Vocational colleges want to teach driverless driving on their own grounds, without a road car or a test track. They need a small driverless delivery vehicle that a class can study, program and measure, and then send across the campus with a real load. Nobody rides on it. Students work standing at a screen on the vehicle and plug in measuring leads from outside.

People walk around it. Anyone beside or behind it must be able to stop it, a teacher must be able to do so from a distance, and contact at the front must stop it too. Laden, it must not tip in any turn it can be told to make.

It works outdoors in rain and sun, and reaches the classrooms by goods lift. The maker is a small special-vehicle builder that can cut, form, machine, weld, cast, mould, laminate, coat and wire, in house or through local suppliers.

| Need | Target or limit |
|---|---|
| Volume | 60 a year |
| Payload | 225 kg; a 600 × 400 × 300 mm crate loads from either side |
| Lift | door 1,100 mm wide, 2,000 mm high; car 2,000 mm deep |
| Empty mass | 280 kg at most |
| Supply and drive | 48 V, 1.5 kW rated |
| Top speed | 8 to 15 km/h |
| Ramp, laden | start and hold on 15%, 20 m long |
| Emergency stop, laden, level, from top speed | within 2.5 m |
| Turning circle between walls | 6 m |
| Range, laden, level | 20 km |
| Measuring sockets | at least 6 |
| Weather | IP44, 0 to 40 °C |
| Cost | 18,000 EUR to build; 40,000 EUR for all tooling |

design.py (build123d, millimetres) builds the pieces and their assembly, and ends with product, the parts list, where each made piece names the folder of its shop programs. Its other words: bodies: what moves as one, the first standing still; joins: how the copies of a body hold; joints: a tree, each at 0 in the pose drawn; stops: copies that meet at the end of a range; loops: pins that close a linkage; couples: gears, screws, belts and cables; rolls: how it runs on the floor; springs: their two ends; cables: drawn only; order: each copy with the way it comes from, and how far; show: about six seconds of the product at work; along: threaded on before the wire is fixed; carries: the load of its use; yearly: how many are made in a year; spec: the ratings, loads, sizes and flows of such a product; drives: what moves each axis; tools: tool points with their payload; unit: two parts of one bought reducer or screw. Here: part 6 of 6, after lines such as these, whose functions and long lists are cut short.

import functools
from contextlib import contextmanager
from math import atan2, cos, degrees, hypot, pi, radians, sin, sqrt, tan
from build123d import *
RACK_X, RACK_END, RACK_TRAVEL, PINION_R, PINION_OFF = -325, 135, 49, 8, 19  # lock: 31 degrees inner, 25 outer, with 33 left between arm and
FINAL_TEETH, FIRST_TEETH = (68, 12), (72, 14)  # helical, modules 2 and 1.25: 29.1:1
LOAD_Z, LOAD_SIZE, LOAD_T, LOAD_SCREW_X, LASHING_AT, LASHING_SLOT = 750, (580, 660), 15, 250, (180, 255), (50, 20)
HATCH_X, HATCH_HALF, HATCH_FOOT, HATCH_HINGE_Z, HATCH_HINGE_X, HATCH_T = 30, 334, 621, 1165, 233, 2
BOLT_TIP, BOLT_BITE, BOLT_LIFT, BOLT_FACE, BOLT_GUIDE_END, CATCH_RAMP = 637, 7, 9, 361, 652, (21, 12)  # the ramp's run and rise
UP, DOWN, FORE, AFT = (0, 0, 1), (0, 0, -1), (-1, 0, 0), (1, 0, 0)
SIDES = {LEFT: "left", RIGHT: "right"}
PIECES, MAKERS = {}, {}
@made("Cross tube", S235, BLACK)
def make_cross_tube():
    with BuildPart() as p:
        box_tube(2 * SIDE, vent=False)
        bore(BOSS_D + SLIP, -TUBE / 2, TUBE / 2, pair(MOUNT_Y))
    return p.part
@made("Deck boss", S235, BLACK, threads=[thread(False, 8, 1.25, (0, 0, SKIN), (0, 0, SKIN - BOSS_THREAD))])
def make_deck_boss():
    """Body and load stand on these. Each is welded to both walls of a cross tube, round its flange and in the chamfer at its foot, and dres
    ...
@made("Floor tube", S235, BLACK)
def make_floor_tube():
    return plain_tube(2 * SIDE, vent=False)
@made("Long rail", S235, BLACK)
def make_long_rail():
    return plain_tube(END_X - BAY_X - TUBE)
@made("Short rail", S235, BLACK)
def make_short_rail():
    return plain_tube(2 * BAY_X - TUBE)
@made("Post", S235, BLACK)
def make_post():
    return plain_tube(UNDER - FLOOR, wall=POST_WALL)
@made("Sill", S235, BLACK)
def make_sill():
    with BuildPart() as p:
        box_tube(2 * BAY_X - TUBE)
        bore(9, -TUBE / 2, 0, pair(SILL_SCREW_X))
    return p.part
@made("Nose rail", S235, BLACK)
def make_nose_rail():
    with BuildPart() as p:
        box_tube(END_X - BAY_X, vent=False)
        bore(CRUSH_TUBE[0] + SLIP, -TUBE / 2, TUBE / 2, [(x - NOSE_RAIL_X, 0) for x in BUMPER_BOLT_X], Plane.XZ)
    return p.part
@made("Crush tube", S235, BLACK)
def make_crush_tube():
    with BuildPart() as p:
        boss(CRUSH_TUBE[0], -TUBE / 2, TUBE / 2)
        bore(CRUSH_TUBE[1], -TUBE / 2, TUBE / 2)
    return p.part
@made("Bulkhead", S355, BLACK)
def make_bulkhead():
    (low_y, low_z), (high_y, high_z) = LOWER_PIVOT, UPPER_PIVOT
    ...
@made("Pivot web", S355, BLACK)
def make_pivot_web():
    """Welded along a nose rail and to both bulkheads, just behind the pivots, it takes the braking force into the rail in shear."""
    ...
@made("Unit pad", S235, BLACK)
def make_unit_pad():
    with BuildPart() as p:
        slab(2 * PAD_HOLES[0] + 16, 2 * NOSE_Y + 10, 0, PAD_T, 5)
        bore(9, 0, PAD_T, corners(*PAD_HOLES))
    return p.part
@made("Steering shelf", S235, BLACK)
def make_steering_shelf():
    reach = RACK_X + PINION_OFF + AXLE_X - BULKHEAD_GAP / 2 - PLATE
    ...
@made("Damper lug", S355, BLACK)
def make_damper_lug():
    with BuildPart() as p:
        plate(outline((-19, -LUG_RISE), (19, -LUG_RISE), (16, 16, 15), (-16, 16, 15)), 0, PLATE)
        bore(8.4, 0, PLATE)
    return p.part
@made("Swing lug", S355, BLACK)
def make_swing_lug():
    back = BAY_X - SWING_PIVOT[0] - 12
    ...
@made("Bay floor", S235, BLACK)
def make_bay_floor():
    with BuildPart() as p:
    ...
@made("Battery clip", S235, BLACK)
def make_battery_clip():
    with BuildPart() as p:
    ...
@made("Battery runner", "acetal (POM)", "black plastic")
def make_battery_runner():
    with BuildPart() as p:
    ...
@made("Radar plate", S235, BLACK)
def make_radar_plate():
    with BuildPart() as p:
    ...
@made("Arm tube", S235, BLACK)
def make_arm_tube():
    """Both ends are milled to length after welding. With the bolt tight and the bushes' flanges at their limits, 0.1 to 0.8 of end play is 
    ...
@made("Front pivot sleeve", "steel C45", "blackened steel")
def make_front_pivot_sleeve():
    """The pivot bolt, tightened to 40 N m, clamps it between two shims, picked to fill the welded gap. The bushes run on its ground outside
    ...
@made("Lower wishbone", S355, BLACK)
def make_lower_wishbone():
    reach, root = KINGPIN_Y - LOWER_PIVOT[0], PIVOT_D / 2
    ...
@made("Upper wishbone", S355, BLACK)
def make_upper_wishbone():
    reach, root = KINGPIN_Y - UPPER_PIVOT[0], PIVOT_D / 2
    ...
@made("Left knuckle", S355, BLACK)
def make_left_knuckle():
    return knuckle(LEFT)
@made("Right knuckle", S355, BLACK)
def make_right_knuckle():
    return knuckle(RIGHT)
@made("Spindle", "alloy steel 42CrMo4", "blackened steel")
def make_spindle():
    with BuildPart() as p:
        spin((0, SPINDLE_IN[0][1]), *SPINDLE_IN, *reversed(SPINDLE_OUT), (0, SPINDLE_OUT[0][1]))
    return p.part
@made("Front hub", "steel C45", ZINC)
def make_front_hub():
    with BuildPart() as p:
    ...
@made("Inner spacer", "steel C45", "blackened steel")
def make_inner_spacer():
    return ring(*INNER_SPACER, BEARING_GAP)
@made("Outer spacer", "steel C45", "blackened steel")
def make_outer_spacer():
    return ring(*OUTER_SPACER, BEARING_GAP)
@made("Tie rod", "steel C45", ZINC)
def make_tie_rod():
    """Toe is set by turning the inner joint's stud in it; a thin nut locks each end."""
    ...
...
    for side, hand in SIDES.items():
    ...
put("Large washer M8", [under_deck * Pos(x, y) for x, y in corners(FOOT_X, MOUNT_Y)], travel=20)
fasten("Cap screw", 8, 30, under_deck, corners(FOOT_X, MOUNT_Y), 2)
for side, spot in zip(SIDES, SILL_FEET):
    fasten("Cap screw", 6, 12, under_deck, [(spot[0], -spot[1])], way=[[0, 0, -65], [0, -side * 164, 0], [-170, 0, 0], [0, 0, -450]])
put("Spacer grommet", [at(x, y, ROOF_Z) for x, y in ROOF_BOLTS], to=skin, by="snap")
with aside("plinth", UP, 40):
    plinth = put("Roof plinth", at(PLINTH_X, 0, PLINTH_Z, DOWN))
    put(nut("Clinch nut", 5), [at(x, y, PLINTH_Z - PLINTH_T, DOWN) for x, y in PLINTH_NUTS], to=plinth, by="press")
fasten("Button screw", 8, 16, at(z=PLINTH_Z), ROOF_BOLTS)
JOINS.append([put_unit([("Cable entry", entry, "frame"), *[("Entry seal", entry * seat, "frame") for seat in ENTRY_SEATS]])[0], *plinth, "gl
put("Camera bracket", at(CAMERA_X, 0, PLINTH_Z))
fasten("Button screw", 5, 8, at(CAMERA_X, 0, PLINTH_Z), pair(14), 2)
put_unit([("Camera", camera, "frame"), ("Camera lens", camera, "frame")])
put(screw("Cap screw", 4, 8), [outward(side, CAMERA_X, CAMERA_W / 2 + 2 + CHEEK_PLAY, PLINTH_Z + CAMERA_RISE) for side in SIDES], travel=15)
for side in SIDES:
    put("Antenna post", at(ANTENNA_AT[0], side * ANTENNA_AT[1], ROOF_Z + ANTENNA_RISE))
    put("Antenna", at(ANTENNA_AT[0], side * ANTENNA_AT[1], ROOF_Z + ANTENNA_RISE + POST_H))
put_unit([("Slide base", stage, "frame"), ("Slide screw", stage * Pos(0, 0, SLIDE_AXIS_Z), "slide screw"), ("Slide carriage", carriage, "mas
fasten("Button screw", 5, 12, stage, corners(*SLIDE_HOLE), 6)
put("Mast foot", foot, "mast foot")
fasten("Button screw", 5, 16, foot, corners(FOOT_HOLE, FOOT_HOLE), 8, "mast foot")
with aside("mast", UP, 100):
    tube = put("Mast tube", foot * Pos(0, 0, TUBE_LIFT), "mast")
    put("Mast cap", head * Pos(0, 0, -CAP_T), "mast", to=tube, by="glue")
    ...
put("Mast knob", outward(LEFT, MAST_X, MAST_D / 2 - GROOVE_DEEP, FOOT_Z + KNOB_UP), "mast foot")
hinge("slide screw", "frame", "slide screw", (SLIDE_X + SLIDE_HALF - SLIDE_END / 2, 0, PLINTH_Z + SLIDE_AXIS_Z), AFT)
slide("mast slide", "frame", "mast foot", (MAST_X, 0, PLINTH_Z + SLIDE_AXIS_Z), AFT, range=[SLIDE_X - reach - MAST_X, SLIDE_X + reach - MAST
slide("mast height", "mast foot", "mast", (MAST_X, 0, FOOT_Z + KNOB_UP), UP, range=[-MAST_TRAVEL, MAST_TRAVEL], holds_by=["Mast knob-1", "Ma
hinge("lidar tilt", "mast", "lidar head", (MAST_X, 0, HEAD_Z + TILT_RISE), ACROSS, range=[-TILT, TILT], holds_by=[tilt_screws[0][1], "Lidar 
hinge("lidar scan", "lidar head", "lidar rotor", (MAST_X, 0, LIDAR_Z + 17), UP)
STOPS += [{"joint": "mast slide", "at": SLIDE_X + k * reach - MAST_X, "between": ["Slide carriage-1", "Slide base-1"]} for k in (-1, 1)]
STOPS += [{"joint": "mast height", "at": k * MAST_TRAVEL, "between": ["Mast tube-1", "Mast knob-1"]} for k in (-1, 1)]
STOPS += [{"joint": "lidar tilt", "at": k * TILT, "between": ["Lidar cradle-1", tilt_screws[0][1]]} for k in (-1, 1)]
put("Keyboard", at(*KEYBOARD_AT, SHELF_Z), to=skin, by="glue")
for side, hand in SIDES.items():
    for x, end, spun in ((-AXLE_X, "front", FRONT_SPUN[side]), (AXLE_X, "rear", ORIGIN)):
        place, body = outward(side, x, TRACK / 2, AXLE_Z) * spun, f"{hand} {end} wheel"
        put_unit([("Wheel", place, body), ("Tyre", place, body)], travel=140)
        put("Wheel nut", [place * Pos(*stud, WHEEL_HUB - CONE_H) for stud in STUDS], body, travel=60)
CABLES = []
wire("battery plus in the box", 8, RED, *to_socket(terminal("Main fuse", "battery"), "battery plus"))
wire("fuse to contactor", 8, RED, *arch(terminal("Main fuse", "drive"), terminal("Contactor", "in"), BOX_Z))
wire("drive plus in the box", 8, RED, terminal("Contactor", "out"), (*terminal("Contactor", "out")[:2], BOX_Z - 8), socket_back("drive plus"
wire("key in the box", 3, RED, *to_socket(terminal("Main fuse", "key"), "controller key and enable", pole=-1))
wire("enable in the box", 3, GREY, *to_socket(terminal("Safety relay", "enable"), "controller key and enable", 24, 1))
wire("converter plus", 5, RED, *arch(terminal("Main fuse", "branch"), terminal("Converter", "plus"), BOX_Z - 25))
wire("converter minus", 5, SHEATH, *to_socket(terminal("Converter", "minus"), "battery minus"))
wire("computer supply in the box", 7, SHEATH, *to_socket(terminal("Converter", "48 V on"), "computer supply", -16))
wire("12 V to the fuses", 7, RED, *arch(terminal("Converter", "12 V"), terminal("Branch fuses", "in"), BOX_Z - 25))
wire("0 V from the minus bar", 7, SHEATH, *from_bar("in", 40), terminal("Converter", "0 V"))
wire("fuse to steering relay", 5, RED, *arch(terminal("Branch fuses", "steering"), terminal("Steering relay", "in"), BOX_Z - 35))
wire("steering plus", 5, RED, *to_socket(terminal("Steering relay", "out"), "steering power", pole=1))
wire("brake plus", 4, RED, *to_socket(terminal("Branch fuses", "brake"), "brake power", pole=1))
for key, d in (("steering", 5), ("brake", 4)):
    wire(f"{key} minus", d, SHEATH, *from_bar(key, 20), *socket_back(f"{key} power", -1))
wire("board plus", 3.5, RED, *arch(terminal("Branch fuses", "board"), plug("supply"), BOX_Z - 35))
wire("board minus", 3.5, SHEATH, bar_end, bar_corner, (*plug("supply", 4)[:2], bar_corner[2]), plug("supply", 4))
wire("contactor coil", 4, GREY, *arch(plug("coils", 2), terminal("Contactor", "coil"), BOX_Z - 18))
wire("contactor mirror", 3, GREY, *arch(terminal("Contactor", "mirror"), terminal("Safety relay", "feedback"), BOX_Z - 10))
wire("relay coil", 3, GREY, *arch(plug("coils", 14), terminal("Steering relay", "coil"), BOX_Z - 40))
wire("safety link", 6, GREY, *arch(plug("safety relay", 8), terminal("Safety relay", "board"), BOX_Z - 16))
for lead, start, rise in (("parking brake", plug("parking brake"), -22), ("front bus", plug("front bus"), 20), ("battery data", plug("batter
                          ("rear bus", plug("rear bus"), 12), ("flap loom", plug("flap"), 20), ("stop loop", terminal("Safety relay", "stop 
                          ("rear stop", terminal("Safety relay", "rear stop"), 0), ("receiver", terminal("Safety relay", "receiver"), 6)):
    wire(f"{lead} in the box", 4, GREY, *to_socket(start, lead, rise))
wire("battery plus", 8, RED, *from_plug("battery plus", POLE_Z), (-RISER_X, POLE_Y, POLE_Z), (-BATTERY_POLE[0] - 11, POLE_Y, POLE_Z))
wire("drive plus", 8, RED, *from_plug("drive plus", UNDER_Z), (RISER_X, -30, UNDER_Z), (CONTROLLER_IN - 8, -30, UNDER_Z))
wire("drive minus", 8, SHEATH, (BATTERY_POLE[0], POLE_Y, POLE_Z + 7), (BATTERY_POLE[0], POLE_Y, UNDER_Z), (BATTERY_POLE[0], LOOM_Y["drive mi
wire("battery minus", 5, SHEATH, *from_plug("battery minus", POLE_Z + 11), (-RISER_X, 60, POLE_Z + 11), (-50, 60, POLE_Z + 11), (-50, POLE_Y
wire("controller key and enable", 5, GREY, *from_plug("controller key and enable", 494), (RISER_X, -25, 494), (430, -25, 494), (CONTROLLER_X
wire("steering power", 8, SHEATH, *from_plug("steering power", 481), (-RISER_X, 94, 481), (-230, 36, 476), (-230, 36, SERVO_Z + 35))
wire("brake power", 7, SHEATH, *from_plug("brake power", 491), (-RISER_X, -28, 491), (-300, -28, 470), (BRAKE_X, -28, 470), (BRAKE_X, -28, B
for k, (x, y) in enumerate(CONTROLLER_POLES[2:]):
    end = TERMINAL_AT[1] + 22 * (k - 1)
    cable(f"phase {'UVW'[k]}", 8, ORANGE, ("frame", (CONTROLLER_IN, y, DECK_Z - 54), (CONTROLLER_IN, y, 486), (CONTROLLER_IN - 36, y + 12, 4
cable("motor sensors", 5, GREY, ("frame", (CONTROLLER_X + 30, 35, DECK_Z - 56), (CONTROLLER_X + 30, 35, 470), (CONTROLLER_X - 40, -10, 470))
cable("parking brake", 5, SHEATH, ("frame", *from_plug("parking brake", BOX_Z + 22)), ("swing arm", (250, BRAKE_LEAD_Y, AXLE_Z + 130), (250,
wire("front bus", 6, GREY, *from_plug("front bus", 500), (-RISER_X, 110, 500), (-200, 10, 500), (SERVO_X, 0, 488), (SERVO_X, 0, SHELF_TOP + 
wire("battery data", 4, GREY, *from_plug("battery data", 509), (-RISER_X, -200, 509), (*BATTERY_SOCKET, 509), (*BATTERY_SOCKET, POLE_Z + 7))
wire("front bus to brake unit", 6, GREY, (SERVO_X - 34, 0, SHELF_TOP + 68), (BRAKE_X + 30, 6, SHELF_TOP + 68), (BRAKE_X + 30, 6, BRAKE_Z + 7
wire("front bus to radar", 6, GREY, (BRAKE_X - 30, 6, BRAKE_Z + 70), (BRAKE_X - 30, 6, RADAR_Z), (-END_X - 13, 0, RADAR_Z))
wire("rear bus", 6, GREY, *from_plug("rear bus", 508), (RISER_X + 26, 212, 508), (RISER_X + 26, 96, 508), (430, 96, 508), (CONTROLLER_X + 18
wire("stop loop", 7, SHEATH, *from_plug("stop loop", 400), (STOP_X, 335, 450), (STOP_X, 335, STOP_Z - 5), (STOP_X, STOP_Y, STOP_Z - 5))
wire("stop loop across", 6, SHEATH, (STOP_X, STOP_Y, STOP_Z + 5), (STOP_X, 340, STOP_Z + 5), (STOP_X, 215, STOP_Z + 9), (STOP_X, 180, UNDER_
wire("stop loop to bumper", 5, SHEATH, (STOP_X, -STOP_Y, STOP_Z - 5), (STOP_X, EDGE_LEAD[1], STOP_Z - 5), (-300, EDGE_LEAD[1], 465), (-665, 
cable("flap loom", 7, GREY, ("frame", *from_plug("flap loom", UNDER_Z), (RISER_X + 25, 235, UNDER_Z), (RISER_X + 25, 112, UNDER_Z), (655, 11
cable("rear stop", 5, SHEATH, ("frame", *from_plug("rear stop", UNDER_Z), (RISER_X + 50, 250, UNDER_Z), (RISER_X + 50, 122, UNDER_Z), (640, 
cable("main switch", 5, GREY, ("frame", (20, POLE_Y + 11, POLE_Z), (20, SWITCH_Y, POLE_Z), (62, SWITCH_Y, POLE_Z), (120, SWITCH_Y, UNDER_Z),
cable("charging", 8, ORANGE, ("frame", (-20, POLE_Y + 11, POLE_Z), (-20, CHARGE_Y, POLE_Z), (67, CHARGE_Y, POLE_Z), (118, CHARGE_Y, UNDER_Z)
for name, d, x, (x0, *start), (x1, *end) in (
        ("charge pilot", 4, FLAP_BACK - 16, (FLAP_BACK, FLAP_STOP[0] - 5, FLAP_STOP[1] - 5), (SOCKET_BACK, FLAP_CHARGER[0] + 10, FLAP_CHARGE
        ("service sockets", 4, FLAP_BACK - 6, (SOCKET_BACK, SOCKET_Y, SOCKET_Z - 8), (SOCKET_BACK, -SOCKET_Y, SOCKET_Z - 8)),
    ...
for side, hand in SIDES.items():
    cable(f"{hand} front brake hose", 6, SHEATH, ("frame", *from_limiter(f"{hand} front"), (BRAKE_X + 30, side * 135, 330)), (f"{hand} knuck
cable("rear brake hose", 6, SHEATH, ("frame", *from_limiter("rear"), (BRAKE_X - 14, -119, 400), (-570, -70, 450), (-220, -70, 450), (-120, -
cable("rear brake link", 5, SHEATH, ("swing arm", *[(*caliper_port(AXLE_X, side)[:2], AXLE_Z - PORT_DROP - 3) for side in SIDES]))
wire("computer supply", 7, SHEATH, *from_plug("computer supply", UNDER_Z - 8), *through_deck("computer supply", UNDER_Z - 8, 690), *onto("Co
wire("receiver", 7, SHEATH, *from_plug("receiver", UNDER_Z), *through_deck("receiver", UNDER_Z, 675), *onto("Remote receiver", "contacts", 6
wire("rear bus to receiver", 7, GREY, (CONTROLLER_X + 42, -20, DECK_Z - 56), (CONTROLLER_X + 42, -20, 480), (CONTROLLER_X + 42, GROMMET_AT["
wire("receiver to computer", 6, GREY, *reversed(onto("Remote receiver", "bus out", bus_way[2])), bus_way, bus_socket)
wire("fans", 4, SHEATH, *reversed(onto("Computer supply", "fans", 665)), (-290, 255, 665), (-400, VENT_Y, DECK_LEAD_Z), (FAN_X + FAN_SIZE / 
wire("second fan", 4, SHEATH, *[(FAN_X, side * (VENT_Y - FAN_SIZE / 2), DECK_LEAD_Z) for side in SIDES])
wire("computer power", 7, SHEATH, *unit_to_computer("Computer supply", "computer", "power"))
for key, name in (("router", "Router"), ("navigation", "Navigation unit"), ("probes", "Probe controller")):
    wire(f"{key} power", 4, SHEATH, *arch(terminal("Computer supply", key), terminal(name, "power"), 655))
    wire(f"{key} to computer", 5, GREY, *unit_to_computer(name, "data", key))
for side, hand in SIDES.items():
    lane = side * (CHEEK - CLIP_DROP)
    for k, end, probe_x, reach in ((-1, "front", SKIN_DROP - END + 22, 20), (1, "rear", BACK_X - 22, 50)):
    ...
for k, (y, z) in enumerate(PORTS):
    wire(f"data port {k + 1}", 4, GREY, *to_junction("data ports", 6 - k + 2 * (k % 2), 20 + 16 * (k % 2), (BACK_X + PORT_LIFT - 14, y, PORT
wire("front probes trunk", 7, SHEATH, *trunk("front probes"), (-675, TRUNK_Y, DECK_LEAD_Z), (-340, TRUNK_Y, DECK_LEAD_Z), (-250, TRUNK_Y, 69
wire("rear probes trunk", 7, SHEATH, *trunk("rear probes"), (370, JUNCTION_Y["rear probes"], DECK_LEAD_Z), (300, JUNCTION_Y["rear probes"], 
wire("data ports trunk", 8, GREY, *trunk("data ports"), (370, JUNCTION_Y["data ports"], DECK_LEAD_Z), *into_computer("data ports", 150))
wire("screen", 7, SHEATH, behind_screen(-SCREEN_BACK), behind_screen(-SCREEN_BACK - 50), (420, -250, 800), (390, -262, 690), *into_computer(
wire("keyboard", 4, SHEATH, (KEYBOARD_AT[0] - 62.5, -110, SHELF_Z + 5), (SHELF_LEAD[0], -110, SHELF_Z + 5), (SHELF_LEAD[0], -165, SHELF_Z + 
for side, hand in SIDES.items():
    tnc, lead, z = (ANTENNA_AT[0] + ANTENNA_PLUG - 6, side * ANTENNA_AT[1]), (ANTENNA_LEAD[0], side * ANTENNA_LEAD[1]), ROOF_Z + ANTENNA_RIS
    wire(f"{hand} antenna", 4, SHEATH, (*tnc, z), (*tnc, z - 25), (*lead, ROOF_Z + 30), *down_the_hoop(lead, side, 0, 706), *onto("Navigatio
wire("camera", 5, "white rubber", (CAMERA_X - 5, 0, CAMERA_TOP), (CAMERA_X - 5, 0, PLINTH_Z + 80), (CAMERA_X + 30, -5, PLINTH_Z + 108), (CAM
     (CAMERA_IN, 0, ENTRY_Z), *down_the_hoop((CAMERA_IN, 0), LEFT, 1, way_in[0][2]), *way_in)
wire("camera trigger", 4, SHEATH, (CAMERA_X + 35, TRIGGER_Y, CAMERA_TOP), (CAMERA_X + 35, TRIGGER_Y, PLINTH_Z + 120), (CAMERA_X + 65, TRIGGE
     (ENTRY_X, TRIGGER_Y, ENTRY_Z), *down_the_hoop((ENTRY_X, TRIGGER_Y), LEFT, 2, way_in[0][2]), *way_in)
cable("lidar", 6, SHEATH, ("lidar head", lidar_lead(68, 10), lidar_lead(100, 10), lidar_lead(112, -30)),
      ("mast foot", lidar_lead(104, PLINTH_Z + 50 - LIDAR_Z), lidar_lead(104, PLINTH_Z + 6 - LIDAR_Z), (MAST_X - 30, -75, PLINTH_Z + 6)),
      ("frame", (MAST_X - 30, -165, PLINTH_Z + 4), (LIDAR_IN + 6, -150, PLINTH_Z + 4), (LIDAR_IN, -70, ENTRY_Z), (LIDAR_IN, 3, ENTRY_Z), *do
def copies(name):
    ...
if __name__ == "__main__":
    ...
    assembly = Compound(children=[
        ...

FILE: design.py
        *copies("Button screw M8x16"),  # Button screw M8x16
        *copies("Cable entry"),  # Cable entry
        *copies("Entry seal"),  # Entry seal
        *copies("Camera bracket"),  # Camera bracket
        *copies("Button screw M5x8"),  # Button screw M5x8
        *copies("Camera"),  # Camera
        *copies("Camera lens"),  # Camera lens
        *copies("Antenna post"),  # Antenna post
        *copies("Antenna"),  # Antenna
        *copies("Slide base"),  # Slide base
        *copies("Slide screw"),  # Slide screw
        *copies("Slide carriage"),  # Slide carriage
        *copies("Slide lock"),  # Slide lock
        *copies("Mast foot"),  # Mast foot
        *copies("Button screw M5x16"),  # Button screw M5x16
        *copies("Mast tube"),  # Mast tube
        *copies("Mast cap"),  # Mast cap
        *copies("Head fork"),  # Head fork
        *copies("Cap screw M5x12"),  # Cap screw M5x12
        *copies("Lidar cradle"),  # Lidar cradle
        *copies("Lidar plate"),  # Lidar plate
        *copies("Lidar base"),  # Lidar base
        *copies("Lidar window"),  # Lidar window
        *copies("Lidar cap"),  # Lidar cap
        *copies("Lidar rotor"),  # Lidar rotor
        *copies("Mast knob"),  # Mast knob
        *copies("Keyboard"),  # Keyboard
        *copies("Wheel"),  # Wheel
        *copies("Tyre"),  # Tyre
        *copies("Wheel nut"),  # Wheel nut
    ])

WHEEL_JOINTS = [f"{hand} {end} wheel" for hand in SIDES.values() for end in ("front", "rear")]
product = {
    "name": "Driverless delivery-style teaching vehicle",
    "yearly": 60,
    "pieces": PIECES,
    "bodies": BODIES,
    "joins": JOINS,
    "joints": JOINTS,
    "loops": LOOPS,
    "stops": STOPS,
    "springs": SPRINGS,
    "couples": [
        {"follows": "steering pinion", "drive": "steering rack", "ratio": -degrees(1 / PINION_R), "between": ["Rack pinion-1", "Rack bar-1"], "unit": True},
        *[{"follows": f"{hand} rear wheel", "drive": "differential", "ratio": 1, "between": [f"Half shaft-{k + 1}", "Differential-1"], "unit": True} for k, hand in enumerate(SIDES.values())],
        {"follows": "countershaft", "drive": "differential", "ratio": -FINAL_TEETH[0] / FINAL_TEETH[1], "between": ["Countershaft-1", "Differential-1"], "unit": True},
        {"follows": "rotor", "drive": "countershaft", "ratio": -FIRST_TEETH[0] / FIRST_TEETH[1], "between": ["Motor rotor-1", "Countershaft-1"], "unit": True},
        {"follows": "slide screw", "drive": "mast slide", "ratio": -360 / 2, "between": ["Slide screw-1", "Slide carriage-1"], "unit": True},
    ],
    # The motor gives 4.8 N m at 35 A and 16.4 at 120 A, and 3000 rpm, through 29.1:1 at 95%: 9 km/h. Laden, it holds a 10% grade for good, and a
    # 10 degree ramp asks 210 N m, or 56 A. Its brake gives 466 N m, over twice what that ramp asks. The rack passes on 85% of the servo's torque
    # Stability. A load's centre may lie 200 above the load floor. Laden so, 477 kg have their centre 716 above the road, and would lift the rear
    # wheels at 0.65 g and the inner ones at 0.49 g. The limiters' 20 bar give 395 N a tyre: 0.34 g laden, and a stop from 9 km/h in 1.4 m and
    # 0.9 s. Were the rear wheels locked as well, it would be 0.38 g. The board limits the speed by the steering angle to 0.2 g sideways (6.6 km/h
    # at full lock, on a radius of 1.71 m; full speed from 3.3 m on; without that limit, 0.38 g), and to 4 km/h in reverse
    "drives": [
        {"joint": "differential", "by": ["Motor stator-1", "Motor rotor-1"], "rated": 132, "peak": 454, "speed": 617, "brake": True},
        {"joint": "steering rack", "by": ["Steering motor-1", "Steering shaft-1"], "rated": 2500, "peak": 3150, "speed": 50},
        {"joint": "lidar scan", "by": ["Lidar base-1", "Lidar rotor-1"], "rated": 0.02, "peak": 0.05, "speed": 3600},
    ],
    "rolls": {"along": list(FORE), "wheels": [[joint, f"Tyre-{k + 1}"] for k, joint in enumerate(WHEEL_JOINTS)], "driven_by": "left rear wheel"},
    "tools": [{"on": "Load floor-1", "at": [HATCH_X, 0, LOAD_Z + LOAD_T], "payload_kg": 225}],
    "carries": [{"on": ["Load floor-1"], "newtons": 2200}],
    "cables": CABLES,
    "order": STEPS[0],
    "show": [
        {"move": {"differential": 220, "lidar scan": 720}, "seconds": 1.6},
        {"move": {"steering rack": RACK_TRAVEL, "lidar scan": 1080}, "seconds": 0.7},
        {"move": {"steering rack": -RACK_TRAVEL, "lidar scan": 1440}, "seconds": 1.0},
        {"move": {"steering rack": 0, "differential": 360, "lidar scan": 1800}, "seconds": 0.9},
        {"move": {"left hatch latch": BOLT_LIFT, "right hatch latch": BOLT_LIFT, "lidar scan": 1860}, "seconds": 0.2},
        {"move": {"left hatch": 90, "right hatch": 90, "lidar scan": 2160}, "seconds": 1.2},
        {"move": {"left hatch": 0, "right hatch": 0, "lidar scan": 2460}, "seconds": 1.0},
        {"move": {"left hatch latch": 0, "right hatch latch": 0, "lidar scan": 2520}, "seconds": 0.2},
    ],
    "spec": {"grams": 220000, "volts": 48, "watts": 1500, "ip": 44},
}
